Subject: Flying wing observation aircraft

We are a small specialist maker and sell through dealers to forest services, surveyors and search teams. We need an unarmed, battery-electric flying wing with a propeller and steerable cameras. It is a premium product: reliability and quick repair come before price, but cost still counts. Plan on 300 aircraft a year.

It should fly for 4 hours at about 65 km/h and reach 100 km/h into wind. Ready to fly, it may weigh 10.5 kg, the limit of our catapult. Propulsion power is 1,000 W, and the supply is 21.6 V nominal, to suit our dealers' chargers. The nose must carry 1.5 kg of day, thermal and wide-angle cameras, looking from 10° above the horizon to straight down, and to either side.

Our catapult accelerates the aircraft at 8 g. It pushes forward on two crosswise 4 mm pins, one on each side of the body, 130 mm between their middles. There is no runway at the other end. Crews land in clearings 100 m across with 15 m trees around them, and touchdown must stay below 6 m/s.

Span may be up to 3.1 m. Taken apart for the car, no piece may measure more than 1.8 m from corner to corner. One person must be able to fit the wings without tools. A dealer must be able to fit a replacement wing or wing tip from stock without any filing.

The aircraft works from −20 to +40 °C and may stand in full sun before a flight.

Our workshop handles sheet plastics, wood and light alloy. We have no composite lay-up and no people trained for it, and we can pay for steel moulds only for small parts.

# The design

**What the clearing and the catapult decide**

I start with the landing. A belly landing at 18 m/s over 15 m trees, on a 1:17 glide, uses 255 m before the aircraft touches. The clearing has 100 m. So it comes down under a parachute. A 2.1 m canopy with a drag coefficient of 2 has 6.9 m² of drag area, and carries 10.7 kg at 5.0 m/s. An inflating cushion under the belly takes the touchdown.

At 18 m/s the open canopy pulls 0.5 × 1.225 × 18² × 6.9 = 1.4 kN. With 1.5 for the opening shock I design for 2.1 kN. The front bridle leg goes to an 8 mm aluminium anchor, whose eye has about 54 mm² of metal beside the hole, so it sees 39 MPa. Its two M4 screws go straight into the spar box. A second leg runs to the battery bulkhead, so that the aircraft hangs level.

The packed canopy must first be lifted into the airflow. Two springs under a guided plate give 32 N packed and still 6 N after 65 mm, against 3 N of pack weight. The pack throws off the lid, once a small servo has turned its latch away; the lid, caught by the wind, then draws the bag off the canopy on a lanyard. A keeper takes the lid's pull, so the servo's shaft doesn't.

At launch, 8 g on 10.7 kg is 840 N, or 420 N on each of two aluminium hooks. They open aft, so the pins leave by themselves, and are screwed to 6 mm plywood root ribs. The 2.8 kg battery pushes back with 220 N, so a 6 mm bulkhead stands directly behind it.

**Camera in front, propeller behind**

A camera head under the belly would be the first thing to land. In the nose, its underside stays about level with the belly. That puts the propeller at the tail. The 340 mm disc reaches 61 mm below the belly's lowest point, so the blades fold back on shoulder screws.

The head rolls ±170° and tilts from 20° up to 100° down. Geared servos are cheaper, but half a degree of backlash moves the picture 9 m at 1 km. I use frameless motors without gears. For roll, 1.2 kg lying 4 mm off the axis in a 4 g gust asks for 0.19 N m; the motor is rated at 0.25. For tilt, 0.25 kg asks for 0.04 N m against 0.1. Each axis has two ball bearings, and a slip ring in the hollow roll shaft carries power and video. The cameras lie on an aluminium plate, which leads their heat out through the yoke.

The propeller motor drives directly: 1,000 W at 8,000 rpm is 1.2 N m. With 300 mm of pitch the propeller advances 40 m/s, enough margin over 28 m/s. Before losses the current is 46 A, so the controller is an 80 A type. The arming plug is rated at 60 A; whether that covers the losses too has to be worked out with the larger motor.

**Four hours from 36 cells**

Six by six 21700 cells of 5.8 Ah give 750 Wh, or 188 W for four hours. Electronics take about 20 W, without servos, gimbal motors and converter losses. At 65% drive efficiency, 109 W is left as thrust power, which at 18 m/s is 6 N. The aircraft must therefore glide at about 17:1. Thirty cells would save 0.46 kg but give only 157 W, so I keep 36.

The wing has 0.87 m², 27.5° of sweep and chords from 405 to 240 mm. A reflexed section balances it without a tail, and upright winglets at the tips keep it straight. The battery lies well aft to offset the camera head. I estimate the centre of gravity 9% of the mean chord ahead of the neutral point. Raised elevons trim that out, at some cost in drag.

**A smooth wing without lay-up**

The skins are 0.8 mm PC-ABS, thermoformed and routed. Over ribs alone, 100 mm apart, 0.9 kPa of air load would dent them by about 2 mm. Moulded foam cores back them in cells of 26 mm at most, where the same sum gives 0.01 mm. Over the servo and compass bays the upper skin has no foam and spans about 72 mm. Nor is there foam in a 44 mm hole in each joiner block, or in each winglet for 59 mm under its cap and about 48 mm ahead of its trailing edge. The cores part on the chord plane and have 1° of draft.

Bending goes into a 3 mm plywood web with 8 × 2 mm pultruded carbon caps, bought as strip. In a 4 g gust the moment where the joiner ends is 65 N m. With the caps 29 mm apart that is 140 MPa in each. At the seam, 180 mm from the centre line, 95 N m passes through a bought 22 × 18 mm carbon tube at 164 MPa. The tubes meet in an aluminium spar box, bored for 4° of droop.

A 6 mm steel pin behind the tube stops the panel from twisting. A printed latch snaps over a sprung button, and a thumb frees it. The pin's holes are drilled in a jig, as are those for the winglets, so that spares line up. The joiner's sleeves and the winglets' pins are bonded in jigs too.

Each elevon has its own servo and a 1:1 linkage with 17 mm arms. At 100 km/h and full travel, with a hinge-moment coefficient of 0.3, it needs about 0.17 N m; the servo is rated at 0.4 and peaks at 1. The surface turns on one 2 mm wire, which the winglet keeps in and which draws out for repair.

**How 300 a year shapes the pieces**

Eight thermoforming tools cover the body, wings and winglets. Ribs, webs and bulkheads are laser-cut plywood. Hatches, frames, elbows and brackets are sintered PA12, because they follow curved skins and no steel mould would pay at a few hundred. Only the blade, at 600 a year, gets an injection mould, in PA6-GF30. Round camera and motor parts are turned from 6061-T6; yoke arms, cradle and propeller hub are milled.

**Order of work and leads**

Each wing is built up in its lower skin and closed with the upper one. Spar box, tray, ribs and all bulkheads but the motor's become one frame, which is bonded into the lower shell before the upper shell closes it. Motor, camera head and boards go in afterwards and come out again the same way. Power runs along one side of the battery and signals along the other. Slack bights let the camera head come forward and the power hatch swing open before any plug is pulled. The motor controller comes out on its own hatch.

**Check against the brief**

- Take-off mass, 10.5 kg: missed. I estimate 10.7 kg. Removing cells would cost endurance, so 0.2 kg must come out of the plywood blocks between joiner and spar, about 0.4 kg together. Foam must fill the holes, also the two that each block already has, because the skins rest on these blocks, and the blocks' strength must then be proved.
- Four hours: to be tested. It depends on that 17:1 glide, and there is no reserve. Cold cells give less than 750 Wh, so near −20 °C it is missed unless the pack is kept warm; how is still to be worked out.
- 100 km/h: to be tested. If that glide holds, drag is at most 6 × (28/18)² = 14.5 N and takes 14.5 × 28 / 0.65 = 625 W, which propeller pitch and power allow.
- 1,000 W and 21.6 V: the voltage is met; the power is missed, as it is there only as a peak. The motor's rated 0.8 N m gives 670 W at 8,000 rpm. It takes a larger motor, rated at 1.2 N m, and a tail cone with room for it; the extra mass must be saved too.
- Camera payload, 1.5 kg: missed within the mass limit. The head is estimated at 1.2 kg; at 1.5 kg the aircraft would weigh 11.0 kg, and its centre of gravity would move about 13 mm forward. Is 1.2 kg enough for you, with all three cameras aboard? If not, the airframe must lose another 0.3 kg and be balanced anew.
- Camera view: missed at some tilts. The movement is there, at 20° up, 100° down and ±170° of roll, but the view is not clear everywhere: the 3 mm bar between the two panes and the window's upper edge shade a lens at some tilts, the wide camera most. Both panes must give way to one taller, open slot, with a small flat window on the cradle before each lens; the slot's drag and the tilt joint's shelter from rain are then to be tested.
- Catapult: the 5 mm hook slots stand 130 mm apart and take the pins; met. The wing's skin clears the pins by only about 1 mm, so their release is to be tested, as is the 8 g launch.
- Touchdown below 6 m/s: 5.0 m/s by calculation, 5.2 at +40 °C. Opening at 2.1 kN means 20 g on 10.7 kg; the wing joints and the battery's hold must be worked out for that. The canopy's opening, the cushion, and drift within the clearing are to be tested.
- Span: met, 2,815 mm.
- Longest piece: met, 1.62 m for a wing with its winglet and the joiner drawn out.
- Wings without tools: met. Changing the battery does need keys, for one hatch screw and one block screw. I accept that for a battery that cannot shift.
- Spare wings and winglets: to be tested. The jigs place the holes for the pins, but the joiner's sleeves are bonded in with 0.3 mm of play, and the winglets' own pin holes are sintered. Sleeves and winglet pins are therefore bonded in the jigs too. The pins have 0.3 mm of adhesive a side in the winglets, since 0.1 mm wouldn't take up the error of sintering.
- −20 to +40 °C and sun: missed over the servo and compass bays, over the joiner blocks' holes, in the winglets and in the wing roots, elsewhere to be tested. Where foam backs them, I expect the skins to stay smooth up to 55 K above their bonding temperature. Across the bays' 72 mm that falls to 55 × (26/72)² = 7 K. The wing roots' 1 mm skin has no foam either and spans 109 mm between its ribs, which gives 55 × (26/109)² × (1/0.8)² = 5 K. The blocks' holes and the winglets need foam; in the bays and roots the skin needs stiffeners no more than 26 mm apart. They must not bow with the skin as it warms, and over the joiner the leads leave only about 2 mm for them, so their depth and the leads' way are still to be worked out. So is the heat of battery and electronics when parked in the sun.
- No lay-up, and steel moulds only for small parts: met. The moulds for the wing's foam are large, but can be light alloy.
- Quick repair: camera head, motor, boards and wings unscrew or unclip; repair times are to be tested.
- Cost: not costed.

The model that follows doesn't yet contain the changes that this list still asks for. All of them must be settled before I release it for building.

design.py (build123d, millimetres) builds the pieces and their assembly, and ends with product, the parts list, where each made piece names the folder of its shop programs. Its other words: bodies: what moves as one, the first standing still; joins: how the copies of a body hold; joints: a tree, each at 0 in the pose drawn; stops: copies that meet at the end of a range; loops: pins that close a linkage; springs: their two ends; cables: drawn only; order: each copy with the way it comes from, and how far; show: about six seconds of the product at work; yearly: how many are made in a year; spec: the ratings, loads, sizes and flows of such a product; drives: what moves each axis; tools: tool points with their payload; balances: it walks, flies, swims or balances. Part 1 of 5:

FILE: design.py
"""Flying wing observation aircraft. x forward, y to the left wing, z up; the wing's apex is at x = 0.

Wing places are (x, s, z): s along the drooped span, z above the chord plane."""

import math
from bisect import bisect
from functools import cache
from itertools import accumulate

from build123d import *


GLUE = 0.1  # bond line under a skin
PLY, THICK_PLY = 3, 6
PANEL_GAP = 0.4  # round a flush cover
CORNER = 4  # of every routed opening
PIN_PLAY = 0.1  # a side, round a pin in printed nylon
REAMED = 0.03  # over a pin that turns in its hole
SLOT_PLAY = 0.3  # across a laser-cut hole or slot for what is bonded into it
LEAST_SLOT = 2.2  # that the laser cuts in thin plywood; twice that in thick
WASHER = 0.5  # ISO 7089 M3
TEE_NUT, MOUNT_NUT = (4, 5.3, 15, 1.1), (2.5, 3.9, 8, 0.8)  # thread, barrel, flange and its thickness

# Wing
WING_Z = 102  # chord plane at the centre line
ANHEDRAL = 4
SWEEP = 27.5
ROOT_CHORD, TIP_CHORD = 405, 240
SEAM, SEAM_GAP, TIP = 180, 1, 1345
SKIN, SHELL = 0.8, 1.0  # walls of the outer panels and of the fuselage
FOIL_X = (0, 0, 0.10, 0.36, 0.62, 0.82, 1)  # Bezier poles of the reflexed section, in chords
FOIL_Z = {1: (0, 0.036, 0.084, 0.094, 0.038, 0.003, 0), -1: (0, 0.036, 0.028, 0.040, 0.039, 0.010, 0)}
POLE_AFT = (1.1, 1.1, 0.5, 0, 0, 0, 0)  # how far each pole moves aft for 1 mm of wall
STUB_START, ROOT_SWELL, ROOT_BLEND = 34, 4.5, 12  # the fillet between wing and fuselage
SWELL_UP, SWELL_AFT = (0, 1, 1, 1, 1, 0.7, 0), (-1, -1, 0, 0, 1, 3, 5)
WEB_RADIUS = 10  # left by the trimming cutter where the wing's edges meet the fuselage
MAIN_SPAR, CAP_WIDE, CAP_THICK = 0.42, 8, 2
SPAR_HOLE = 9
JOINER_X, JOINER_Z, JOINER_D, SLEEVE_D = -238, 4.8, 22, 24
SLEEVE_START, SLEEVE_END = 4, 362
REAR_PIN_X, REAR_PIN_D, REAR_PIN_ENDS, REAR_PIN_NOSE = -356, 6, (-16, 10), (1.6, 6)  # its ends from the seam
WING_PLUG_X, WING_PLUG_Z, WING_PLUG_D = -305, 3, 10
ROOT_RIB = 62  # stations of the ribs' middles
SEAM_RIB, PANEL_RIB, TIP_RIB = SEAM - 3.1, SEAM + 3.1, TIP - THICK_PLY / 2
BLOCK_FRONT, BLOCK_END, BLOCK_WINDOWS = -223, 365, (((-273, 272), 25), ((-285, 326), 44))  # the joiner block
CORE_ENDS, CORE_DRAFT, CORE_WALL, CORE_NOSE = (212, 1335), 1, 5, 0.06  # of the foam cores
CORE_ROWS, CORE_TAIL = 4, (0.915, 0.9)  # no skin spans more than 26 mm, so that it stays smooth 55 K over its bonding heat; the tail core ends where it is 3 thick
CORE_CELLS = (281, BLOCK_END, 535, 705, 875)  # their cross walls; further out, where the tips touch down, the foam is solid
NOSE_STRIP, SEAM_STRIP, STRIP_LAP, STRIP_THICK = (52, 158), (-660, -436), 6, 1.2  # they back the shells' seam
LEAD_WAY, LEAD_GROOVE, LEAD_FLOOR = 0.565, 5, 2  # the servo lead runs behind the main spar, along the second row of cells
LATCH_X, LATCH_Z, LATCH_REACH = -189, 23.9, 15
LATCH_LONG, LATCH_WIDE, LATCH_THICK = 52, 20, 3
LATCH_SCREWS, LATCH_BEVEL, PLUNGER, BUTTON, BUTTON_STROKE = (-5, 5), (4.5, 2.2), (12, 12), (8, 2.8), 3
PITOT_S, PITOT_D, PITOT_OUT, PITOT_IN, PITOT_NOTCH = 167, 6, 54, 22, 10
PITOT_BORE, PITOT_CONE, STATIC_HOLES, CAPILLARY, STATIC_OFFSET, PLENUM = 4, 5, (0.8, 30), (1.4, 2), 3.6, 3.5
LUG_X, LUG_SCREWS = -92, (-12, 12)

# Elevon and its drive, in the hinge's frame: y along the hinge, x ahead of it
HINGE = 0.805
ELEVON_START, ELEVON_END, ELEVON_GAP = 867, 1328, 1.5
ELEVON_NOSE, SKIN_EDGE, REAR_SPAR = 2.6, 0.7, 8.5  # from the hinge line
ELEVON_EDGE, ELEVON_WEDGE = 1.6, 8  # trailing edge thickness, and the angle between its faces
ELEVON_UP, ELEVON_DOWN = 25, 20
HINGES = (28, 253, 478)
KNUCKLE_WIDE, KNUCKLE_LONG, EYE_THICK, EYE_R, HINGE_PIN = 8, 20, 2, 2.3, 2
HINGE_WIRE = (-1, 524)  # its ends: it stands out of the tip rib, for pliers
WEB_TENON = (3, 12)  # depth in the root rib, and height
HORN, LINK = 17, 46  # horn and servo arm are equally long
CLEVIS_REACH, CLEVIS_WIDE, ROD_D, ROD_LONG = 14, 6, 2.5, 30
ROD_HEXAGON, PIN_HEAD, PIN_GROOVE, PIN_END, E_CLIP = (4, 4), (3.5, 0.8), (1.5, 0.5), 0.8, (4, 0.4)  # the groove and the clip are those of DIN 6799
SERVO_LONG, SERVO_THICK, SERVO_DEEP, SERVO_AXIS = 30, 10, 32, 7  # thin wing servo
SERVO_FACE = HINGES[0] + 6
SERVO_LUGS = [(LINK - SERVO_AXIS - 4.5, SERVO_FACE + 16), (LINK - SERVO_AXIS + SERVO_LONG + 4.5, SERVO_FACE + 16)]

# Covers under the wing: x0, x1, y0, y1, and the height of the cover's flat inner face
SERVO_BAY = (24, 84, 12, 82, -5)  # in the hinge's frame
AVIONICS_BAY = (-220, -116, 78, 166, -8)
COMPASS_BAY = (-385, -325, 205, 275, -6)
BAY_FLANGE, BAY_LEDGE, BAY_SCREW_IN, BAY_PAD, BAY_FRAME_HIGH = 5, 3, 5.5, 1, 6
AUTOPILOT_AT, BOARD_HOLES, TRAY_SIZE, DAMPER_PITCH, DAMPER_HIGH = (-188, 122), 30.5, (44, 60), (32, 50), 6
POWER_BOARD_AT, POWER_BOARD_SIZE, POWER_BOARD_HOLES, BOARD_POST = (-183, 120), (52, 74), (44, 66), 4
GNSS_AT, COMMAND_RADIO_AT, VIDEO_RADIO_AT, COMPASS_AT = (-144, 138), (-144, 106), (-138, 122), (-355, 240)
RADIO_SIZE, RADIO_FINS, FIN_PITCH = (34, 50, 12), (28, 42, 3), 3  # the video radio's fins lie in a window of the hatch
POWER_PLUGS = {  # on the board
    "battery": (-11, 32), "head": (7, 31.5), "autopilot": (22, 14.5), "backup": (22, -10), "video": (22, -24), "sensor": (11, -33), "latch": (0, -33), "beacon": (-10, -33),
    "right wing": (-22, -10), "blower": (-22, 7.5), "left wing": (-22, 21),
}
GIMBAL_PLUGS = {"supply": (-28, 0), "video": (-12, 27), "motor": (8, 29), "slip ring": (0, -28)}  # on the board

# Winglet
ELBOW_RADIUS, ELBOW_TURN, ELBOW_WALL = 24, 88, 2
WINGLET_HIGH, WINGLET_SKIN, WINGLET_SPIGOT = 345, 0.8, 30
WINGLET_NOSE, WINGLET_CHORD = (-728, -1008), (231, 105)  # at the root and at the top
WINGLET_Z = (0, 0.019, 0.040, 0.044, 0.028, 0.013, 0)
WINGLET_SPAR, WINGLET_SPAR_Y, WINGLET_CAP, CAP_SPIGOT = 0.32, (1.5, 250), 2, 6
WINGLET_FOAM, FOAM_TOP = (0.78, 0.62), 280  # of the chord, at the root and at the core's top
TIP_PINS, TIP_SCREW_X, TIP_PIN_Z = (-738, -838), -772, 3
TIP_PIN_BED = 0.3  # of adhesive a side, round each pin in its elbow: a jig places the pin, not the sintered hole

# Fuselage: x, half width, belly, crown, and how full the upper and the lower half are
FUSELAGE = [
    (-764, 20, 115, 155, 2.0, 2.0),
    (-730, 25, 109, 161, 2.2, 2.2),
    (-672, 30, 96, 164, 2.6, 2.5),
    (-590, 37, 77, 165, 3.1, 3.0),
    (-510, 42, 57, 163, 3.6, 3.6),
    (-400, 45, 36, 158, 3.8, 3.6),
    (-260, 46, 26, 151, 3.8, 3.4),
    (-130, 46, 26, 143, 3.5, 3.3),
    (-50, 47, 28, 134, 2.9, 2.9),
    (0, 47, 29, 128, 2.3, 2.4),
]
SHELL_FRONT, SHELL_REAR, TAIL_END = -12, -672, -761.5  # the cooling air leaves between the tail's end and the adapter's flange
TAIL_SLIT = (-696, 141, 22, 2.5)  # x, z, length and height of the vent in the right side
RAMP_START, RAMP_SLOPE, LEAN = -490, 0.155, 2  # the shells' seam climbs to the tail; draft beside it
PARTING_GAP = 0.05
FRONT_BULKHEAD, BATTERY_BULKHEAD, MOTOR_BULKHEAD = -58.5, -565, -667
SPAR_BOX = (32, 80, 30)
SPAR_BOX_Z = 105.5
SPAR_BULKHEADS = (JOINER_X + (SPAR_BOX[0] + PLY) / 2, JOINER_X - (SPAR_BOX[0] + PLY) / 2)
DECK_HALF, LID, BATTERY_HATCH, HATCH_TAPER, HATCH_TAIL = 37.5, (-248, -29), (-560, -256), -549, 24  # one opening for both covers
COVER, SEAL, SEAL_SQUEEZE = 1.5, 1.5, 0.5  # thickness of the fuselage's covers, and of the foam under them
FRAME_ENDS, FRAME_DEEP, FRAME_LAP, LEDGE = (BATTERY_BULKHEAD + THICK_PLY / 2 + GLUE, -268, -25), 4, 6, 3  # of the two frames under that opening
HOOK, HOOK_Y, HOOK_WIDE, UNHOOK, LID_AWAY = (4.35, 6.3), 14, 8, 60, 120  # a cover swings on two curved hooks, and comes off them
LID_SKIRT, LID_RIB, LID_RIBS = (22, -206, -125), 8, (-194, -160, -126, -92)  # depth of its sides under the rim, and between which x; depth and places of its ribs
LID_BEAM = (-237, -230, -222.5)  # from its hooks to its sides: rear, end of the notch for the front anchor, and front
BELLY_COVER = (-472, -260, 32)  # x0, x1, half width
INLET, INLET_TONGUE, INLET_THICK = (-660.5, -573, 22), (-666, 7), 2  # the air inlet is the tail bay's hatch
INLET_SCREW_X, INLET_BOSS, INLET_LAP = (-578, -661), (7, 3, 7.2), 5  # the bosses' width, and their seat and top from the outside
LOUVRE_X, LOUVRE = -607, (7, 4.5, 22, 3)  # pitch, slot, width, and how far the lips stand in the wind
HATCH_SCREW_X, HATCH_BOSS = -552, 3.5
HATCH_SKIRT, SKIRT_THICK, SKIRT_FOOT, SKIRT_GAPS = (-540, -286), 2, 135, (0.3, 0.6)  # the hatch's sides: between which x, how thick, their lower edge, and their room to the ledge and the battery
ARMING_X, ARMING_SIZE = -606, (16, 8)
ARMING_SCREWS, ARMING_FLANGE, ARMING_SEAT = 12.5, (34, 3), 6
BEACON_X, BEACON_D = -240, 10
DRAIN_X, DRAIN_D = -213, 5  # of the parachute's well
CELL, CELLS, SLEEVING, BUSBARS = (21.4, 70.6), (4, 3, 3), 0.9, 3.6  # a 21700 cell; how many lie along, across and up; the pack's wall
BATTERY_SIZE = (CELLS[0] * CELL[1] + BUSBARS, *(count * CELL[0] + 2 * SLEEVING for count in CELLS[1:]))
BATTERY_CORNER, BATTERY_SPINE = CELL[0] / 2 + SLEEVING, (96, 36, 11)  # the spine on its back holds socket, fuse and protection board
BATTERY_Z, BATTERY_SLIDE = 77, 12  # it is lowered in, then slid aft onto its plug and pads, under the hatch frame's shoulders
BATTERY_PAD, REAR_PADS, FRONT_PAD, BATTERY_LOOP = (44, 8, 3), (84, 126.5), 110, (100, 20, 6.5)
BATTERY_BLOCK, BLOCK_SADDLE, BLOCK_SEAT, SHOULDER = 20, (10, 9), 11, (21, 128)  # the block's width, its saddle's reach aft and ahead, its screw's seat; where the shoulders begin
BATTERY_REAR = BATTERY_BULKHEAD + THICK_PLY / 2 + BATTERY_PAD[2]
BATTERY_FRONT = BATTERY_REAR + BATTERY_SIZE[0]
FUSE_SIZE, FUSE_AT = (11, 24, 9), (-27, 120)
COVER_MAGNETS = ((-268, 18), (-268, -18), (-464, 0))
BATTERY_PLUG, PLUG_IN, PLUG_FLANGE, PLUG_SCREWS = (30, 21, 10), 8, (37, 11, 3), 15  # XT90 panel plug
BATTERY_PLUG_Z = BATTERY_Z + BATTERY_SIZE[2] + BATTERY_SPINE[2] / 2
RAIL_Y, RAIL_END, RAIL_TENONS, TRAY_TAPER = 32, -482, (-290, -440), -526
CUSHION, BLOWER_MOUTH, BLOWER_Z, COVER_RIBS = (-456, -276, 28), 18, 52, 5
WELL_HALF, WELL_WALL, WELL_FLOOR = 34.5, 1.5, 33  # the parachute's well
EJECTORS, EJECTOR_SPRING, EJECTOR_TRAVEL = (-180, -100), dict(wire=1.6, outer=50, active_coils=2.5, free_length=96, fitted_length=16), 65  # together 32 N packed, 6 N at the stop
EJECTOR_RIM, EJECTOR_TAB = 8, (6, 3)
WALL_WAY, CABLE_Z = (35.9, 101), 84  # cables beside the battery, and under the spar box
ANCHOR_EYE, FRONT_ANCHOR, ANCHOR_BOLTS, REAR_ANCHOR, ANCHOR_SCREWS = (14, 7, 1), (8, 8, 140.5), 11, (5, 42, 169.5), (14, 135)  # of the bridle
ANCHOR_PLATE = (130, 158)  # the rear anchor's lower and upper edge
CORD, CORD_NOTCH_X = 2.5, -242
ESC_AT, ESC_TILT, ESC_SIZE = (-620, 93.5), 13, (70, 32, 14)
ESC_RAIL, ESC_LIP, ESC_TIES, TIE, TIE_BAR = 3, (1.5, 3), (-12, 12), (3.6, 1.2), 2.5  # its cradle on the air inlet, and two cable ties
ESC_PLUGS = {"supply": (24, (10, 21, 14)), "phase": (-27, (8, 20, 12))}  # XT90 and MR60: place and size
LATCH_SERVO, LATCH_ARM = (-40, 107), 16  # its axis, and the underside of its ears
LATCH_EARS, KEEPER, KEEPER_LEG = (8.6, -19.2), (3, 9), 4  # the keeper lies so far behind the axis
ANTENNA_Y, ANTENNA_Z, BACKUP_Z, BACKUP_SIZE = 24, 68, 63, (18, 50, 14)

# Camera head: lengths along the roll axis are the aircraft's x
ROLL_Z = 78
COLLAR_X, COLLAR_D, COLLAR_SPIGOT_D, COLLAR_BORE = (18, 41), 96, 89, 82
COLLAR_REAR, COLLAR_WEB, COLLAR_LIP_D, COLLAR_SCREW_X = 5, (40, 44), 90, 11.5
COLLAR_RECESS = (92, 20, 38)  # diameter and ends
ROLL_BEARING = (30, 42, 7)  # 6806
ROLL_MOTOR = dict(od=50, stack=8, ends=4, gap_d=35, gap=0.6, bore=26, rim=1.6, slots=18, poles=20)
TILT_MOTOR = dict(od=40, stack=8, ends=3.6, gap_d=25.5, gap=0.4, bore=17, rim=1.5, slots=12, poles=14)
HOUSING_X, HOUSING_D, HOUSING_FLANGE, HOUSING_CIRCLE = (10, 41), 54, (68, 7), 61
ROLL_STACK_X, STANDOFF = 11.5, 40
GIMBAL_BOARD_X, GIMBAL_BOARD_D, SLIP_RING_D, SLIP_RING_SCREWS = HOUSING_X[1] - HOUSING_FLANGE[1] - STANDOFF, 74, 12.5, 19
SHAFT_X, SHAFT_HEAD_D, SHAFT_CIRCLE, ENCODER_SEAT = (-2, 47.5), 33, 21, (22, 2.5)
BASE_X, BASE_D, HEAD_SCREW_X = (46, 52), 91.8, 49
HEAD = [(41.6, 48), (72, 49.8), (106, 51), (127, 49.5), (144, 41), (153.5, 25), (157, 0)]  # x, radius
HEAD_INSIDE = [(41.6, 46), (72, 47.8), (106, 49), (126.6, 47.5), (142.6, 39.6), (151.6, 24.4), (155, 0)]
HEAD_CHEEK, HEAD_WALL = 48.3, 2
WINDOW_WIDE, WINDOW_TOP, LOWER_WINDOW, LOWER_Z = 40, 38, (68, 134), -46  # the flat pane's ends, and its outer face from the roll axis
DOME_R, DOME_X = 72, 84.5  # the front pane is cut from a spherical dome
WINDOW_BAR, BAR_ANGLE = 3, 55  # the bar between the panes lies so far below the roll axis
PANE, PANE_ROOM, PANE_BED, WINDOW_LAP, BEZEL = 2, 1, 0.5, 5, (1.5, 0.5)  # each pane floats on an elastic bed; the bezel's width, and how far it guards the flat pane
TILT_X, CRADLE_R, CRADLE_HALF, CRADLE_SIDE, CRADLE_WALL = 106, 41, 17, 3.5, 1.5
CRADLE_PLATE, CAMERA_LANDS = (12, 15.5), {"thermal": (28, 13), "wide": (20, 14)}  # the cameras lie flat on an aluminium plate, the narrow ones on lands
TILT_BEARING = (17, 26, 5)  # 6803
TRUNNION_Y, TRUNNION_FLANGE, TRUNNION_CIRCLE, TILT_BEARING_Y = (15.5, 38.5), (31, 2.5), 24, 20.5
ARM_Y, ARM_NECK, ARM_HEAD_D, ARM_WIDE, ARM_FOOT, ARM_SCREWS, TILT_STACK_Y = (19.3, 37.5), 10, 44, 26, (6, 69), 30.5, 29.5
# Cameras in the cradle: height of the lens, rear, front, width, height, lens diameter, lens front, screws
CAMERAS = {
    "day": (2, -30, 28, 24, 25, 22, 36, (-22, 22)),
    "thermal": (-22.5, -16, 20, 21, 21, 12, 26, (-8, 12)),
    "wide": (23, 2, 22, 14, 14, 8, 28, (7, 17)),
}
CRADLE_BOSSES, CRADLE_DOWELS = ((-28, -25), (-27, 26), (35, -14)), ((-36, 0), (0, 36))
INTERFACE_AT, INTERFACE_SIZE = (-12, 22.5), (22, 13, 24)
TILT_STOPS, STOP_R, STOP_SIZE = (129, -49), 33, (5, 10)  # dowels that meet the arm 3 degrees past each end of the range

# Propeller drive: lengths along the shaft are the aircraft's x
PROP_Z, PROP_D, PROP_PITCH, PROP_ANGLE = 135, 340, 300, 4
MOUNT_X, MOUNT_D, MOUNT_CIRCLE, MOTOR_CIRCLE, CONE_SCREW_X = (-681, -670), 54, 48, 25, -677  # its screws go in from the tail, beside the motor
MOTOR_D, MOTOR_LONG, MOTOR_SHAFT, MOTOR_SHAFT_OUT = 42.5, 50, 6, 26
ADAPTER_FRONT, ADAPTER_D, BACKPLATE_X, BACKPLATE_D, SET_SCREWS = -733, 16, (-770.5, -765), 38, (-741, -751)
FLANGE_VENTS = (8, 6, 14.2)  # count, diameter, circle's radius
HUB_X, HUB_SIZE, PIVOT_R, ROOT_THICK, ROOT_R, DRIVE_PIN_R = -773, (10, 46, 14), 18, 6, 5, 7.5
SPINNER_D, SPINNER_LONG, STUD_LONG = 16, 16, 19
BLADE = [(26, 9, 5), (36, 13, 4.2), (52, 22, 3.8), (72, 28, 3.4), (96, 30, 3), (122, 27, 2.5), (146, 19, 2), (162, 11, 1.5), (PROP_D / 2, 4, 1.2)]  # radius, chord, thickness
BLADE_FOIL = ((0.45, 0), (0.45, 0.8), (0, 0.7), (-0.5, 0.35), (-0.55, 0))  # Bezier poles, in chords and thicknesses
FOLD, PIVOT_HOLE, ROOT_DRAFT = 88, 4.1, 0.7
PIVOT_D, PIVOT_HEAD, PIVOT_NECK, PIVOT_THREAD = 4, (7, 3), (2.4, 1), 7  # each blade swings on the ground shank of a shoulder screw

FOOT = (Align.CENTER, Align.CENTER, Align.MIN)
HANG = (Align.CENTER, Align.CENTER, Align.MAX)
FROM_MIN = (Align.MIN, Align.MIN)


def tan(angle):
    return math.tan(math.radians(angle))


def cos(angle):
    return math.cos(math.radians(angle))


def sin(angle):
    return math.sin(math.radians(angle))


def polar(radius, angle):
    return radius * cos(angle), radius * sin(angle)


def solve(rising, low, high):
    """Where a rising function passes zero."""
    for _ in range(40):
        middle = (low + high) / 2
        low, high = (middle, high) if rising(middle) < 0 else (low, middle)
    return middle


def frame(origin, z=(0, 0, 1), x=None):
    return Location(Plane(origin, x_dir=x or ((0, 1, 0) if abs(z[0]) > 0.9 else (1, 0, 0)), z_dir=z))


def twin(place, flat=False):
    """The same place on the right side, for a piece that is mirrored or even about its XZ plane; flat: even about its XY plane."""
    plane = Plane(place)
    origin, x, z = (Vector(v.X, -v.Y, v.Z) for v in (plane.origin, plane.x_dir, plane.z_dir))
    return Location(Plane(origin, x_dir=x, z_dir=-z if flat else z))


def both(*places, flat=False):
    return [*places, *(twin(place, flat) for place in places)]


def mirrored(part):
    with BuildPart() as other:
        add(part)
        mirror(about=Plane.XZ, mode=Mode.REPLACE)
    return other.part


def plate(sketch, thickness):
    """A flat piece, even about z = 0."""
    with BuildPart() as part:
        extrude(sketch.sketch, amount=thickness / 2, both=True)
    return part.part


def eased(points):
    """A lathe profile of (radius, z) or (radius, z, chamfer), with its chamfers worked out."""
    out = []
    for k, (r, z, *size) in enumerate(points):
        for near in (points[k - 1], points[(k + 1) % len(points)]) if size else ():
            step = size[0] / math.dist((r, z), near[:2])
            out.append((r + (near[0] - r) * step, z + (near[1] - z) * step))
        out += [] if size else [(r, z)]
    return out


def turned(*points):
    with BuildPart() as part:
        with BuildSketch(Plane.XZ):
            Polygon(*eased(points), align=None)
        revolve(axis=Axis.Z)
    return part.part


def tube(bore, outside, low, high):
    return turned((bore / 2, low), (outside / 2, low), (outside / 2, high), (bore / 2, high))


PITCH = {2: 0.4, 2.5: 0.45, 3: 0.5, 4: 0.7, 8: 1.25}
CLEAR = {2: 2.4, 2.5: 2.9, 3: 3.4, 4: 4.5}
SUNK_HEAD = 2.24  # ISO 10642 head over its thread


def drilled(d, depth):
    """A blind hole down from z = 0, with the drill's point."""
    return turned((0, 0), (d / 2, 0), (d / 2, -depth), (0, -depth - d / 2 / tan(59)))


def tapped(d, depth):
    """A blind thread down from z = 0, drilled two pitches deeper."""
    core, floor = (d - PITCH[d]) / 2, -depth - 2 * PITCH[d]
    return turned((0, 0), (d / 2, 0), (d / 2, -depth), (core, -depth), (core, floor), (0, floor - core / tan(59)))


def sunk(d, depth):
    """A countersunk hole for a head whose top lies on z = 0; it is open above."""
    head, hole = SUNK_HEAD * d / 2, CLEAR[d] / 2
    return turned((0, 3), (head, 3), (head, 0), (hole, hole - head), (hole, -depth), (0, -depth))


def cut_at(tool, *places):
    """Takes the tool out of the piece that is being built, at each place."""
    add([place * tool for place in places], mode=Mode.SUBTRACT)


def around(radius, angles, z=0, up=1):
    return [frame((*polar(radius, a), z), (0, 0, up)) for a in angles]


def radial(radius, angles, z):
    return [frame((*polar(radius, a), z), (*polar(1, a), 0), (0, 0, 1)) for a in angles]


SQUARE, DIAGONAL, THIRDS = (0, 90, 180, 270), (45, 135, 225, 315), (90, 210, 330)

# ---------------------------------------------------------------- the wing's surface

WING = Pos(0, 0, WING_Z) * Rot(-ANHEDRAL, 0, 0)


def nose_x(s):
    return -s * tan(SWEEP)


def chord(s):
    return ROOT_CHORD + (TIP_CHORD - ROOT_CHORD) * s / TIP


def line_x(part, s):
    return nose_x(s) - part * chord(s)


def line_sweep(part):
    return math.degrees(math.atan((line_x(part, 0) - line_x(part, TIP)) / TIP))


def poles(nose, length, heights, edge, inset, swell=0):
    """One side of a section, inset from the outside; edge is half the trailing edge."""
    return [(nose - length * a - inset * aft - swell * back, length * b + edge * a - inset * (k > 0) + swell * up) for k, (a, b, aft, up, back) in enumerate(zip(FOIL_X, heights, POLE_AFT, SWELL_UP, SWELL_AFT))]


def wing_poles(s, side, inset, wall):
    swell = ROOT_SWELL * math.exp((STUB_START - s) / ROOT_BLEND)
    return [(x, s, side * z) for x, z in poles(nose_x(s), chord(s), FOIL_Z[side], wall, inset, swell)]


def bezier(points, u, axis):
    return sum(math.comb(6, k) * u**k * (1 - u) ** (6 - k) * p[axis] for k, p in enumerate(points))


def height_on(points, x):
    return bezier(points, solve(lambda u: x - bezier(points, u, 0), 0, 1), 2)


def wall_at(s):
    return SHELL if s < SEAM else SKIN


def outside_z(x, s, side):
    return height_on(wing_poles(s, side, 0, wall_at(s)), x)


def inside_z(x, s, side):
    """The face of what is bonded under the skin."""
    return height_on(wing_poles(s, side, wall_at(s) + GLUE, wall_at(s)), x)


def closed(points, *corners):
    return Wire([Edge.make_bezier(*points), *Wire.make_polygon([points[-1], *corners, points[0]], close=False).edges()])


def full_section(upper, lower, ends=None):
    """A closed section; with ends, only the part between those two curve parameters."""
    curves = [Edge.make_bezier(*points) for points in (upper, lower)]
    if ends:
        curves = [Edge.make_spline([[bezier(points, ends[0] + (ends[1] - ends[0]) * k / 10, axis) for axis in range(3)] for k in range(11)], parameters=list(range(11))) for points in (upper, lower)]
    return Wire([*curves, *(Edge.make_line(curves[0] @ t, curves[1] @ t) for t in ((0, 1) if ends else (1,)))])


def front_section(upper, lower, end):
    """A closed section, from its nose to that curve parameter."""
    shorter = lambda points: [[sum(math.comb(k, i) * end**i * (1 - end) ** (k - i) * p[axis] for i, p in enumerate(points[: k + 1])) for axis in range(3)] for k in range(7)]
    return full_section(shorter(upper), shorter(lower))


def panel_inside(start, end, reach=0.9):
    """What is bonded between the skins of an outer panel."""
    return Solid.make_loft([front_section(*(wing_poles(s, side, SKIN + GLUE, SKIN) for side in (1, -1)), reach) for s in (start, end)], ruled=True)


def skin_section(outer, inner):
    return Wire([Edge.make_bezier(*outer), Edge.make_line(outer[-1], inner[-1]), Edge.make_bezier(*inner[::-1]), Edge.make_line(inner[0], outer[0])])


def keeled(s, side, inset, wall):
    """Half a section, closed beyond the chord plane; the further it is inset, the deeper."""
    points = wing_poles(s, side, inset, wall)
    tail = points[-1][0] + 2 * bool(inset)
    points[-1] = (tail, s, points[-1][2])
    return closed(points, (tail, s, -side * (1 + 8 * inset)), (points[0][0], s, -side * (1 + 8 * inset)))


@cache
def half_wing(side, inset, start, end):
    return Solid.make_loft([keeled(s, side, inset, wall_at(start)) for s in (start, end)], ruled=True)


@cache
def stub(side, inset, end):
    """Half of the wing's root, with its fillet, where it stands on the aircraft."""
    return WING * Solid.make_loft([keeled(STUB_START + inset + (end - STUB_START - inset) * k / 15, side, inset, SHELL) for k in range(16)])


HINGE_SWEEP = line_sweep(HINGE)
HINGE_LINE = Pos(line_x(HINGE, ELEVON_START), ELEVON_START, 0) * Rot(0, 0, HINGE_SWEEP)


def off_hinge(ahead, s):
    """x of a line that runs parallel to the hinge."""
    return line_x(HINGE, s) + ahead / cos(HINGE_SWEEP)


# ---------------------------------------------------------------- the fuselage's surface


def parting_z(x, y):
    return WING_Z + RAMP_SLOPE * max(RAMP_START - x, 0) - abs(y) * tan(ANHEDRAL)


def fuselage_row(x):
    """The row at x, on curves through the table that never overshoot it."""
    rates = [[(v - u) / (b[0] - a[0]) for u, v in zip(a, b)] for a, b in zip(FUSELAGE, FUSELAGE[1:])]
    slopes = [rates[0], *([2 * p * q / (p + q) if p * q > 0 else 0 for p, q in zip(a, b)] for a, b in zip(rates, rates[1:])), rates[-1]]
    k = min(max(bisect([row[0] for row in FUSELAGE], x) - 1, 0), len(rates) - 1)
    h = FUSELAGE[k + 1][0] - FUSELAGE[k][0]
    t = (x - FUSELAGE[k][0]) / h
    row = [(1 + 2 * t) * (1 - t) ** 2 * a + t * (1 - t) ** 2 * h * p + t * t * (3 - 2 * t) * b + t * t * (t - 1) * h * q for a, b, p, q in zip(FUSELAGE[k], FUSELAGE[k + 1], slopes[k], slopes[k + 1])]
    return *row, min(parting_z(x, row[1]), PROP_Z)


def belly_z(x):
    return fuselage_row(x)[2]


def crown_z(x):
    return fuselage_row(x)[3]


def wall_y(x, z, inset):
    """Half the fuselage's width at that height."""
    _, half, belly, crown, upper, lower, mid = fuselage_row(x)
    high, power = (crown - mid - inset, upper) if z > mid else (mid - belly - inset, lower)
    return (half - inset - abs(z - mid) * tan(LEAN)) * max(1 - (abs(z - mid) / high) ** power, 0) ** (1 / power)


def wall_z(x, y, side, inset):
    mid = fuselage_row(x)[-1]
    return mid + side * solve(lambda rise: y - wall_y(x, mid + side * rise, inset), 0, 80)


def arch(row, side, inset, skirt=False):
    """The upper or lower half of a cross-section; the skirt runs on past the seam."""
    x, half, belly, crown, upper, lower, mid = row
    half, high, power = half - inset, (crown if side > 0 else belly) - mid - side * inset, upper if side > 0 else lower
    lean, turns = abs(high) * tan(LEAN), [k * math.pi / 200 for k in range(201)]
    rise = [abs(math.sin(t)) ** (2 / power) if 0 < k < 200 else 0 for k, t in enumerate(turns)]
    fine = [Vector(x, (half - lean * r) * math.copysign(abs(math.cos(t)) ** (2 / power), math.cos(t)), mid + high * r) for t, r in zip(turns, rise)]
    run = [0, *accumulate((b - a).length for a, b in zip(fine, fine[1:]))]
    step = run[-1] / 14
    spots = [(bisect(run, step * k) - 1, step * k) for k in range(1, 14)]
    points = [fine[0], *(fine[i] + (fine[i + 1] - fine[i]) * ((s - run[i]) / (run[i + 1] - run[i])) for i, s in spots), fine[-1]]
    ways = [Vector(0, -lean, way * high).normalized() * step for way in (1, -1)]
    if skirt:
        points = [points[0] - ways[0], *points, points[-1] + ways[1]]
    return Edge.make_spline(points, ways, parameters=list(range(len(points))), scale=False)


def stations(start, end):
    count = max(round(abs(end - start) / 22), 3)
    return [start + (end - start) * k / count for k in range(count + 1)]


@cache
def half_fuselage(side, inset, past=0):
    sections = []
    for x in stations(SHELL_REAR - past, SHELL_FRONT + past):
        edge = arch(fuselage_row(x), side, inset, skirt=True)
        keel = (edge @ 0 + edge @ 1) / 2 - Vector(0, 0, side * (2 + 30 * inset))
        sections.append(Wire([edge, Edge.make_line(edge @ 1, keel), Edge.make_line(keel, edge @ 0)]))
    return Solid.make_loft(sections)


def ring(row, inset):
    return Wire([arch(row, 1, inset), arch(row, -1, inset)])


def fuselage_length(start, end, inset):
    return Solid.make_loft([ring(fuselage_row(x), inset) for x in stations(start, end)])


def beyond_parting(side, front=40, rear=-720, wide=260, deep=150):
    """All that lies on the other side of a shell's seam."""
    sections = []
    for x in (front, RAMP_START, rear):
        seam = [(x, y, parting_z(x, y) + side * PARTING_GAP) for y in (-wide, 0, wide)]
        sections.append(Wire.make_polygon([*seam, (x, wide, WING_Z - side * deep), (x, -wide, WING_Z - side * deep)]))
    return Solid.make_loft(sections, ruled=True)


def corner_web(side, pole, way):
    """The flat web in the corner between the fuselage and the leading (way 1) or trailing (way -1) edge."""
    edge = [wing_poles(s / 4, side, 0, SHELL)[pole][:2] for s in range(160, 320)]
    reach = WEB_RADIUS - 0.1
    centre_at = lambda x: (x, fuselage_row(x)[1] / cos(ANHEDRAL) + reach)
    nearest = lambda x: min(edge, key=lambda p: math.dist(p, centre_at(x)))
    start = edge[60][0]
    x = start + way * solve(lambda d: math.dist(nearest(start + way * d), centre_at(start + way * d)) - reach, 0, 30)
    (_, s), touch = centre_at(x), nearest(x)
    with BuildPart() as web:
        with BuildSketch(Plane.XY.offset(-side)):
            Polygon((x, s), (x, s - 12), (start - way * 6, s - 12), (touch[0] - way * 4, touch[1] + 2), touch, align=None)
            with Locations((x, s)):
                Circle(WEB_RADIUS, mode=Mode.SUBTRACT)
        extrude(amount=side * (SHELL + 0.95), dir=(0, 0, 1))
    return WING * web.part


def opening(x0, x1, y0, y1, gap=0):
    with BuildSketch() as hole:
        with Locations(((x0 + x1) / 2, (y0 + y1) / 2)):
            RectangleRounded(x1 - x0 - 2 * gap, y1 - y0 - 2 * gap, min(CORNER, 0.45 * (y1 - y0)) - gap)
    return hole.sketch


def centred(x0, x1, half, gap=0):
    return opening(x0, x1, -half, half, gap)


def deck_opening(side, corners, gap):
    """A part of the long opening in the fuselage's back; it is square where it meets the bridge between the covers."""
    with BuildSketch() as hole:
        Polygon(*side, *[(x, -y) for x, y in side[::-1]], align=None)
        fillet([v for v in hole.vertices() if corners(v.X)], CORNER - gap)
    return hole.sketch


def lid_opening(gap=0):
    return deck_opening([(LID[0] + gap, DECK_HALF - gap), (LID[1] - gap, DECK_HALF - gap)], lambda x: x > JOINER_X, gap)


def battery_opening(gap=0):
    x0, x1 = BATTERY_HATCH
    return deck_opening([(x1 - gap, DECK_HALF - gap), (HATCH_TAPER, DECK_HALF - gap), (x0 + gap, HATCH_TAIL - gap)], lambda x: x < FRAME_ENDS[1], gap)


def prism(sketch, low, high):
    with BuildPart() as part:
        extrude(Pos(0, 0, low) * sketch, amount=high - low, dir=(0, 0, 1))
    return part.part


def plumb(what, sketch, s, z):
    """An opening in each wing root, as seen from above, through the skin that lies at station s and height z."""
    plan = Pos(0, s * (cos(ANHEDRAL) - 1) + z * sin(ANHEDRAL)) * sketch
    return [(f"left {what}", plan), (f"right {what}", plan.mirror(Plane.XZ))]


def latch_slot(gap=0):
    x, y = LATCH_WIDE / 2 + PANEL_GAP, LATCH_LONG / 2 + PANEL_GAP
    return opening(LATCH_X - x, LATCH_X + x, SEAM - y, SEAM + y, gap)


PITOT_Y, PITOT_Z = -PITOT_S * cos(ANHEDRAL), WING_Z - PITOT_S * sin(ANHEDRAL) + 1
PITOT_X = nose_x(PITOT_S)


def pitot_opening(gap=0):
    return opening(PITOT_X - 16, PITOT_X + 20, PITOT_Y - PITOT_NOTCH / 2, PITOT_Y + PITOT_NOTCH / 2, gap)


def pitot_notch(gap=0):
    return prism(pitot_opening(gap), 60, 120)


# ---------------------------------------------------------------- fuselage shells and their covers


def shell(side, openings):
    """Half of the fuselage with both wing roots."""
    outer, inner = stub(side, 0, SEAM - SEAM_GAP / 2), stub(side, SHELL, SEAM + 20)
    left = [outer, corner_web(side, 0, 1), corner_web(side, -1, -1)]
    with BuildPart() as part:
        add(half_fuselage(side, 0))
        for piece in left:
            add([piece, piece.mirror(Plane.XZ)])
        for room in (half_fuselage(side, SHELL, 6), inner, inner.mirror(Plane.XZ), beyond_parting(side)):
            add(room, mode=Mode.SUBTRACT)
        add([*openings, pitot_notch()], mode=Mode.SUBTRACT)
    return part.part


def arming_opening(gap=0):
    return centred(ARMING_X - ARMING_FLANGE[0] / 2 - 0.5, ARMING_X + ARMING_FLANGE[0] / 2 + 0.5, ARMING_SIZE[1] / 2 + 2, gap)


def inlet_opening(gap=0):
    """It narrows at the rear, where it reaches into the motor bulkhead's notch."""
    (x0, x1, half), (end, tongue) = INLET, INLET_TONGUE
    side = [(x1 - gap, half - gap), (x0 + gap, half - gap), (end + gap, tongue - gap)]
    with BuildSketch() as hole:
        Polygon(*side, *[(x, -y) for x, y in side[::-1]], align=None)
        fillet(hole.vertices(), CORNER - gap)
    return hole.sketch


REAR_ANCHOR_X = BATTERY_BULKHEAD - (THICK_PLY + REAR_ANCHOR[0]) / 2


def upper_slots():
    slot = Pos(REAR_ANCHOR_X, 0) * Rot(0, 0, 90) * centred(-ANCHOR_EYE[0] / 2 - 2, ANCHOR_EYE[0] / 2 + 2, REAR_ANCHOR[0] / 2 + 0.3)
    return [("slot for the rear anchor", slot)]


def upper_openings():
    bridge = centred(BATTERY_HATCH[1] - 2 * CORNER, LID[0] + 2 * CORNER, DECK_HALF)
    return [("parachute bay", lid_opening() + bridge), ("battery bay", battery_opening() + bridge), ("arming socket", arming_opening()), *plumb("latch", latch_slot(), SEAM, LATCH_Z + 2)]


def make_upper_shell():
    with BuildSketch() as holes:
        add([hole for _, hole in upper_openings() + upper_slots()])
    return shell(1, [prism(hole, WING_Z, 180) for hole in holes.faces()])


LUG_S = ROOT_RIB + (THICK_PLY + PLY) / 2


def lower_slots():
    with BuildSketch() as drain:
        with Locations((DRAIN_X, 0)):
            Circle(DRAIN_D / 2)
    return [*plumb("catapult lug", opening(LUG_X - 13, LUG_X + 13, LUG_S - 2.5, LUG_S + 2.5), LUG_S, -12), ("drain", drain.sketch)]


def lower_openings():
    with BuildSketch() as beacon:
        with Locations((BEACON_X, 0)):
            Circle(BEACON_D / 2 + 0.1)
    return [("cushion bay", centred(*BELLY_COVER)), ("air inlet", inlet_opening()), ("beacon", beacon.sketch), *plumb("hatch", opening(*AVIONICS_BAY[:4]), 122, -12)]


def make_lower_shell():
    return shell(-1, [prism(hole, 0, PROP_Z) for _, hole in lower_openings() + lower_slots()])


def patch(side, outline, outer=0, inner=SHELL):
    """The part of the fuselage's wall that lies within an outline."""
    with BuildPart() as part:
        add(prism(outline, *((WING_Z + 10, 180) if side > 0 else (0, parting_z(outline.bounding_box().min.X, 0) - 5))))
        add(half_fuselage(side, outer), mode=Mode.INTERSECT)
        add(half_fuselage(side, inner, 6), mode=Mode.SUBTRACT)
    return part.part


def rim_z(x):
    """The lower edge of the shell along the long opening."""
    return wall_z(x, DECK_HALF, 1, SHELL)


@cache
def above_rim(lift):
    """All that lies above that edge, seen from the side; behind the hatch's taper it runs level."""
    xs = stations(FRAME_ENDS[2] + 4, RAMP_START)[:-1:2] + stations(RAMP_START, HATCH_TAPER)
    edge = [(x, rim_z(x) + lift) for x in xs] + [(FRAME_ENDS[0] - 4, rim_z(HATCH_TAPER) + lift)]
    with BuildPart() as room:
        with BuildSketch(Plane.XZ):
            Polygon(*edge, (edge[-1][0], 180), (edge[0][0], 180), align=None)
        extrude(amount=50, both=True)
    return room.part


def deck_patch(outline, outer, inner, lift):
    with BuildPart() as part:
        add(patch(1, outline, outer, inner))
        add(above_rim(lift), mode=Mode.INTERSECT)
    return part.part


SEAL_FLOOR = COVER + SEAL - SEAL_SQUEEZE  # the ledge lies this far under the outside
LID_PIVOT, HATCH_PIVOT = (frame((x, 0, crown_z(x)), (0, 0, 1), (way, 0, 0)) for x, way in ((LID[0] + PANEL_GAP, 1), (BATTERY_HATCH[1] - PANEL_GAP, -1)))


def hooks(pivot, inner, outer, wide, top, past=0):
    """Two quarter rings about a cover's edge; x runs into the cover."""
    with BuildPart() as part:
        with BuildSketch(Plane.XZ.offset(HOOK_Y), Plane.XZ.offset(-HOOK_Y)):
            Circle(outer)
            Circle(inner, mode=Mode.SUBTRACT)
            with Locations((-past, top)):
                Rectangle(20, 20, align=(Align.MIN, Align.MAX), mode=Mode.INTERSECT)
        extrude(amount=wide / 2, both=True)
    return pivot * part.part


def deck_frame(x0, x1):
    """Bonded under the shell's edge, with a ledge for the covers' seals."""
    with BuildPart() as part:
        add(deck_patch(centred(x0, x1, 60), SHELL + GLUE, FRAME_DEEP, -FRAME_LAP))
        for outline, (rear, front) in ((lid_opening, LID), (battery_opening, (HATCH_TAPER - 2 * CORNER, BATTERY_HATCH[1]))):
            with BuildPart(mode=Mode.SUBTRACT):
                add(prism(outline(), WING_Z, 180))
                add(prism(centred(rear + CORNER, front - CORNER, DECK_HALF + 2), WING_Z, 180))  # the seal's groove reaches the shell
                add(above_rim(-SEAL), mode=Mode.INTERSECT)
                add(half_fuselage(1, SEAL_FLOOR, 6), mode=Mode.SUBTRACT)
            add(prism(outline(LEDGE), WING_Z, 180), mode=Mode.SUBTRACT)
    return part.part


def make_deck_frame():  # its flush bridge holds both covers' hooks, and is the bridle's fairlead
    with BuildSketch() as bridge:
        with Locations(((LID[0] + BATTERY_HATCH[1]) / 2, 0)):
            Rectangle(LID[0] - BATTERY_HATCH[1], 2 * (DECK_HALF - GLUE))
    with BuildPart() as part:
        add(deck_frame(*FRAME_ENDS[1:]))
        add(patch(1, bridge.sketch, 0, 2))
        add([hooks(pivot, HOOK[0] - 0.15, HOOK[1] + 1, HOOK_WIDE + 1, 0, 1) for pivot in (LID_PIVOT, HATCH_PIVOT)], mode=Mode.SUBTRACT)
        with BuildSketch(Plane.XZ):
            with Locations((LID[0] - COVER, crown_z(LID[0]) - COVER)):
                Rectangle(3, 3, align=FROM_MIN)
                Circle(COVER - GLUE, mode=Mode.SUBTRACT)
        extrude(amount=HOOK_Y - HOOK_WIDE / 2 - 1, both=True, mode=Mode.SUBTRACT)
    return part.part


HATCH_SEAT = crown_z(HATCH_SCREW_X) - HATCH_BOSS
HATCH_SCREW = Pos(HATCH_SCREW_X, 0, crown_z(HATCH_SCREW_X) - 0.2)
BATTERY = frame((BATTERY_REAR, 0, BATTERY_Z), (1, 0, 0))


def make_hatch_frame():  # its two shoulders hold the battery's rear end down
    with BuildPart() as shoulders:
        with Locations(*[(FRAME_ENDS[0], way * (SHOULDER[0] + 10), SHOULDER[1]) for way in (-1, 1)]):
            Box(HATCH_TAPER - FRAME_ENDS[0], 20, 40, align=(Align.MIN, Align.CENTER, Align.MIN))
        add(half_fuselage(1, SEAL_FLOOR + 0.5), mode=Mode.INTERSECT)
    with BuildPart() as part:
        add(deck_frame(FRAME_ENDS[0], FRAME_ENDS[1] - GLUE))
        add(above_rim(2.5) & prism(centred(HATCH_TAPER - 1, FRAME_ENDS[1], DECK_HALF - 1), WING_Z, 180), mode=Mode.SUBTRACT)  # blunts the ledge where the sides are steep
        add(shoulders.part)
        with Locations((BATTERY_HATCH[0], 0, HATCH_SEAT)):
            Box(HATCH_SCREW_X + 4 - BATTERY_HATCH[0], 12, 5.5, align=(Align.MIN, Align.CENTER, Align.MAX))
        with Locations((HATCH_SCREW_X, 0, HATCH_SEAT)):
            Hole(2)
        extrude(BATTERY * Pos(0, 0, -BATTERY_PAD[2]) * battery_section(0.1), amount=BATTERY_SLIDE + 6, taper=-2, mode=Mode.SUBTRACT)
    return part.part


def make_seal(outline):
    return deck_patch(outline(0.6) - outline(LEDGE), SEAL_FLOOR - SEAL, SEAL_FLOOR, -SEAL)


LATCH_ARM_Z = LATCH_SERVO[1] + 13.5  # underside of the latch arm
CATCH_X = LATCH_SERVO[0] - LATCH_ARM
LANYARD_EYE = (CATCH_X - 9, crown_z(CATCH_X - 9) - 5)
WELL = (SPAR_BULKHEADS[0] + PLY / 2, FRONT_BULKHEAD - PLY / 2)
PACK_HALF = WELL_HALF - 2


def make_parachute_lid():  # a ribbed channel, stiff enough to keep its seal shut against the ejector; the pack throws it off, and it draws the bag away on its lanyard
    (deep, rear, front), foot, end = LID_SKIRT, LATCH_ARM_Z - 3, CATCH_X - 3
    root, ahead = LID[0] + LEDGE + 0.6, (Align.MIN, Align.CENTER, Align.MIN)
    side = [*[(x, rim_z(x) - 5.5) for x in (LID_BEAM[0], WELL[0] + 1)], *[(x, rim_z(x) - deep) for x in (rear, front)], (end - 2, foot), (end, foot)]
    with BuildPart() as lid:
        with Locations(*[(x, 0, foot) for x in LID_RIBS]):
            Box(COVER, 2 * WELL_HALF - 2, 50, align=FOOT)
        with Locations((LID_BEAM[0], 0, side[0][1])):
            Box(LID_BEAM[2] - LID_BEAM[0], 2 * WELL_HALF - 2, 50, align=ahead)
            Box(LID_BEAM[1] - LID_BEAM[0], 2 * HOOK_Y - HOOK_WIDE, 50, align=ahead, mode=Mode.SUBTRACT)
        with Locations(*[(root, way * HOOK_Y, foot) for way in (-1, 1)]):
            Box(LID_BEAM[2] - root, HOOK_WIDE, 50, align=ahead)
            Box(LID_RIBS[1] - root, COVER, 50, align=ahead)
        add(half_fuselage(1, LID_RIB, 6), mode=Mode.SUBTRACT)
        with BuildSketch(*[Plane.XZ.offset(way * (WELL_HALF - 0.3 - COVER / 2)) for way in (-1, 1)]):  # deep sides, between the pack and the well's walls
            Polygon(*side, (end, 180), (side[0][0], 180), align=None)
        extrude(amount=COVER / 2, both=True)
        with Locations((end, 0, foot)):
            Box(4, 18, 30, align=FOOT)
            Box(2, 2 * WELL_HALF - 2, 30, align=(Align.MAX, Align.CENTER, Align.MIN))  # carries the catch's load to the sides
        with BuildSketch(Plane.XZ):
            with Locations(LANYARD_EYE):
                Rectangle(9, 9)
                Circle(1.5, mode=Mode.SUBTRACT)
        extrude(amount=1.5, both=True)
        add(half_fuselage(1, COVER / 2), mode=Mode.INTERSECT)
        with BuildSketch(Plane.YZ.offset(CATCH_X)):  # catch under the latch arm, which rides up its ramp and draws the lid down
            with Locations((0, LATCH_ARM_Z)):
                Polygon((-9, -3), (9, -3), (9, -1.5), (4, 0), (-4, 0), (-9, -1.5), align=None)
        extrude(amount=5, both=True)
        add([deck_patch(lid_opening(PANEL_GAP), 0, COVER, SEAL_SQUEEZE), hooks(LID_PIVOT, *HOOK, HOOK_WIDE, -1.2)])
        with Locations((CORD_NOTCH_X, DECK_HALF, WING_Z)):
            Box(CORD + 0.5, 2 * (LEDGE + CORD + 0.5), 80, align=FOOT, mode=Mode.SUBTRACT)  # the bridle's rear leg
    return lid.part

def make_battery_hatch():  # a channel whose deep sides keep it from bowing off its seal
    (rear, front), (to_ledge, to_battery) = HATCH_SKIRT, SKIRT_GAPS
    with BuildPart() as hatch:
        with Locations(*[((rear + front) / 2, way * (DECK_HALF - LEDGE - to_ledge - SKIRT_THICK / 2), SKIRT_FOOT) for way in (-1, 1)]):
            Box(front - rear, SKIRT_THICK, 30, align=FOOT)
        extrude(BATTERY * battery_section(to_battery), amount=BATTERY_SIZE[0], mode=Mode.SUBTRACT)
        add(half_fuselage(1, COVER / 2), mode=Mode.INTERSECT)
        add([deck_patch(battery_opening(PANEL_GAP), 0, COVER, SEAL_SQUEEZE), hooks(HATCH_PIVOT, *HOOK, HOOK_WIDE, -1.2)])
        with Locations((HATCH_SCREW_X, 0, HATCH_SEAT)):
            Cylinder(4, HATCH_BOSS - COVER / 2, align=FOOT)
        cut_at(sunk(3, HATCH_BOSS), HATCH_SCREW)
    return hatch.part


TRAY_Z = BATTERY_Z - PLY
RIB_DEEP = 5  # of the belly cover, from its outside


def rail_foot(x0, x1, drop=0):
    """The rails' lower edge, where their outer face meets the shell."""
    return [(x, wall_z(x, RAIL_Y + THICK_PLY / 2, -1, SHELL + GLUE) - drop) for x in stations(x0, x1)]


def make_belly_cover():  # its ribbed sides bear on the rails, and the cushion blows it off its magnets
    x0, x1, half = BELLY_COVER
    land = rail_foot(x0 + CORNER + 1, x1 - CORNER - 1, GLUE)
    with BuildPart() as cover:
        with Locations(((x0 + x1) / 2, 0, 0)):
            with GridLocations((x1 - x0) / (COVER_RIBS + 1), 1, COVER_RIBS, 1):
                Box(COVER, 2 * RAIL_Y - THICK_PLY - 0.6, TRAY_Z, align=FOOT)
        add(half_fuselage(-1, RIB_DEEP, 6), mode=Mode.SUBTRACT)
        with BuildSketch(*[Plane.XZ.offset(way * (half - 2.3)) for way in (-1, 1)]):
            with BuildLine():
                Spline(*land)
                Polyline(land[-1], (land[-1][0], 0), (land[0][0], 0), land[0])
            make_face()
        extrude(amount=1.5, both=True)
        with Locations(*[(x, y, TRAY_Z) for x, y in COVER_MAGNETS]):
            Cylinder(6, TRAY_Z, align=HANG)
            Cylinder(3 + PIN_PLAY, 3, align=HANG, mode=Mode.SUBTRACT)
        add(half_fuselage(-1, COVER / 2), mode=Mode.INTERSECT)
        add(patch(-1, centred(*BELLY_COVER, PANEL_GAP), 0, COVER))
    return cover.part


ESC = Pos(ESC_AT[0], 0, ESC_AT[1]) * Rot(0, ESC_TILT, 0)
INLET_SCREWS = [Pos(x, 0, belly_z(x) + 0.2) * Rot(0, ESC_TILT + 180, 0) for x in INLET_SCREW_X]
INLET_INSERTS = [place * Pos(0, 0, -INLET_BOSS[1]) for place in INLET_SCREWS]


def esc_cradle():
    """Two rails under the motor controller, with a lip round each corner and a slot for each cable tie."""
    (long, wide, _), (lip, high) = ESC_SIZE, ESC_LIP
    with BuildPart() as cradle:
        with Locations((0, 0, high)):
            Box(long + 2 * (lip + PIN_PLAY), wide + 2 * (lip + PIN_PLAY), high + 12, align=HANG)
        Box(long + 2 * PIN_PLAY, wide + 2 * PIN_PLAY, high, align=FOOT, mode=Mode.SUBTRACT)
        Box(2 * long, wide - 2 * ESC_RAIL, 40, mode=Mode.SUBTRACT)
        with Locations(*[(x, 0, -TIE_BAR) for x in ESC_TIES]):
            Box(TIE[0] + 0.6, 2 * wide, TIE[1] + 0.4, align=HANG, mode=Mode.SUBTRACT)
            with GridLocations(1, wide + 10, 1, 2):
                Box(TIE[0] + 0.6, 10, 20, align=FOOT, mode=Mode.SUBTRACT)
    return ESC * cradle.part


def make_air_inlet():  # louvres that face forward, under the motor controller, which comes out with it on its slack leads
    pitch, slot, wide, lip = LOUVRE
    xs = [LOUVRE_X + pitch * k for k in range(-3, 4)]
    with BuildPart() as inlet:
        add(esc_cradle())
        with Locations(*INLET_INSERTS):
            Cylinder(INLET_BOSS[0] / 2, INLET_BOSS[1], align=FOOT)
        add(half_fuselage(-1, INLET_THICK / 2), mode=Mode.INTERSECT)
        add(patch(-1, inlet_opening(PANEL_GAP), 0, INLET_THICK))
        with Locations(*[(x, 0, belly_z(x)) for x in xs]):
            Box(slot, wide, 12, mode=Mode.SUBTRACT)
        with BuildSketch(Plane.XZ):
            with Locations(*[(x - slot / 2, belly_z(x - slot / 2)) for x in xs]):
                Polygon((0, 2), (-1.8, 2), (-1.8, 0), (1.2, -lip), (2.4, -lip), (0, 0), align=None)
        extrude(amount=wide / 2 + 1, both=True)
        cut_at(sunk(2.5, INLET_BOSS[1] + 1), *INLET_SCREWS)
    return inlet.part


def make_inlet_frame():  # bonded in the belly between the two bulkheads, with a ledge and two inserts for the air inlet
    (wide, seat, top), front = INLET_BOSS, BATTERY_BULKHEAD - THICK_PLY / 2 - GLUE
    with BuildSketch() as outline:
        add(centred(MOTOR_BULKHEAD + THICK_PLY / 2 + GLUE, front, INLET[2] + INLET_LAP))
        add(centred(INLET_TONGUE[0] - CORNER, INLET[1], INLET_TONGUE[1] + 2 * INLET_LAP))
    with BuildPart() as part:
        add(patch(-1, outline.sketch, SHELL + GLUE, FRAME_DEEP))
        split(bisect_by=Plane(ESC).offset(9), keep=Keep.BOTTOM)
        with BuildPart(mode=Mode.SUBTRACT):
            add(prism(inlet_opening(), 0, PROP_Z))
            add(half_fuselage(-1, INLET_THICK + GLUE, 6), mode=Mode.SUBTRACT)
        add(prism(centred(*INLET, LEDGE), 0, PROP_Z), mode=Mode.SUBTRACT)
        with Locations(*[place * Pos(2 * way, 0) for place, way in zip(INLET_INSERTS, (-1, 1))]):
            Box(wide + 4, wide, top - seat, align=HANG)
        with Locations(*INLET_INSERTS):
            Cylinder(wide / 2 + 0.3, seat, align=FOOT, mode=Mode.SUBTRACT)
            Cylinder(1.75, top, align=HANG, mode=Mode.SUBTRACT)
    return part.part


ARMING_Z = round(crown_z(ARMING_X)) - 2
ARMING_HOLES = [Pos(ARMING_X + way * ARMING_SCREWS, 0, crown_z(ARMING_X) - 0.2) for way in (-1, 1)]


def make_tail_block():  # flush in the shell; the arming socket is screwed under it
    with BuildPart() as block:
        add(prism(arming_opening(GLUE), ARMING_Z - ARMING_SEAT, 170))
        add(half_fuselage(1, 0), mode=Mode.INTERSECT)
        add(patch(1, arming_opening(-INLET_LAP), SHELL + GLUE, SHELL + GLUE + COVER))
        with Locations((ARMING_X, 0, ARMING_Z)):
            Box(ARMING_SIZE[0] + 0.2, ARMING_SIZE[1] + 0.2, 30, mode=Mode.SUBTRACT)
        cut_at(sunk(2.5, 10), *ARMING_HOLES)
    return block.part


def seam_band(x0, x1, lap):
    """The side view of the shells' seam behind the wing."""
    xs = [x for x in (x0, RAMP_START, x1) if x0 <= x <= x1]
    return [(x, fuselage_row(x)[-1] + way * lap) for way in (-1, 1) for x in xs[::way]]


@cache
def make_left_seam_strip():  # both shells lap on it; its wedge centres the battery on its plug
    guide = BATTERY_SIZE[1] / 2 + 0.3
    with BuildPart() as strip:
        with BuildSketch(Plane.XZ):
            Polygon(*seam_band(*SEAM_STRIP, STRIP_LAP), align=None)
        extrude(amount=50, dir=(0, 1, 0))
        add(fuselage_length(SEAM_STRIP[0] - 4, SEAM_STRIP[1] + 4, SHELL + GLUE + STRIP_THICK), mode=Mode.SUBTRACT)
        with BuildSketch(Plane.XY.offset(fuselage_row(BATTERY_REAR + 14)[-1])):
            with Locations((BATTERY_REAR, guide)):
                Polygon((2, 0), (13, 0), (26, 5), (26, 10), (2, 10), align=None)
        extrude(amount=3.5, dir=(0, 0, 1))
        add(fuselage_length(SEAM_STRIP[0] - 4, SEAM_STRIP[1] + 4, SHELL + GLUE), mode=Mode.INTERSECT)
    return strip.part


def make_right_seam_strip():
    return mirrored(make_left_seam_strip())


@cache
def make_left_nose_strip():  # both shells lap on it along the wing root's leading edge
    with BuildPart() as strip:
        add(Solid.make_loft([front_section(*(wing_poles(s, side, SHELL + GLUE, SHELL) for side in (1, -1)), 0.1) for s in stations(*NOSE_STRIP)]))
    return strip.part


def make_right_nose_strip():
    return mirrored(make_left_nose_strip())


ROLL = frame((0, 0, ROLL_Z), (1, 0, 0))
SHAFT = frame((0, 0, PROP_Z), (1, 0, 0))
PROP = SHAFT * Rot(0, 0, PROP_ANGLE)
COLLAR_SCREWS = radial(COLLAR_D / 2 - 0.5, DIAGONAL, COLLAR_SCREW_X)


def nose_row(x):
    t = min(max((x - SHELL_FRONT) / (COLLAR_SCREW_X - SHELL_FRONT), 0), 1)
    circle = (x, COLLAR_D / 2, ROLL_Z - COLLAR_D / 2, ROLL_Z + COLLAR_D / 2, 2, 2, ROLL_Z)
    return x, *(a + (b - a) * t * (2 - t) for a, b in zip(fuselage_row(SHELL_FRONT)[1:], circle[1:]))


def make_nose_ring():  # leads from the shells to the round collar
    xs = [SHELL_FRONT + (COLLAR_X[0] - SHELL_FRONT) * k / 6 for k in range(7)]
    with BuildPart() as nose:
        add(Solid.make_loft([ring(nose_row(x), 0) for x in xs]))
        add(fuselage_length(SHELL_FRONT - 12, SHELL_FRONT, SHELL + GLUE))
        add(Solid.make_loft([ring(fuselage_row(SHELL_FRONT - 14), 3), ring(fuselage_row(SHELL_FRONT), 3), ring(nose_row(COLLAR_REAR), 4.5)], ruled=True), mode=Mode.SUBTRACT)
        bore = COLLAR_SPIGOT_D / 2 + 0.1
        cut_at(turned((0, COLLAR_REAR - 1), (bore, COLLAR_REAR - 1), (bore, COLLAR_X[0] - 0.6), (bore + 1.6, COLLAR_X[0] + 1), (0, COLLAR_X[0] + 1)), ROLL)
        cut_at(sunk(3, 6), *[ROLL * place for place in COLLAR_SCREWS])
    return nose.part


CONE_SCREWS = radial(29.2, (0, 180), CONE_SCREW_X)
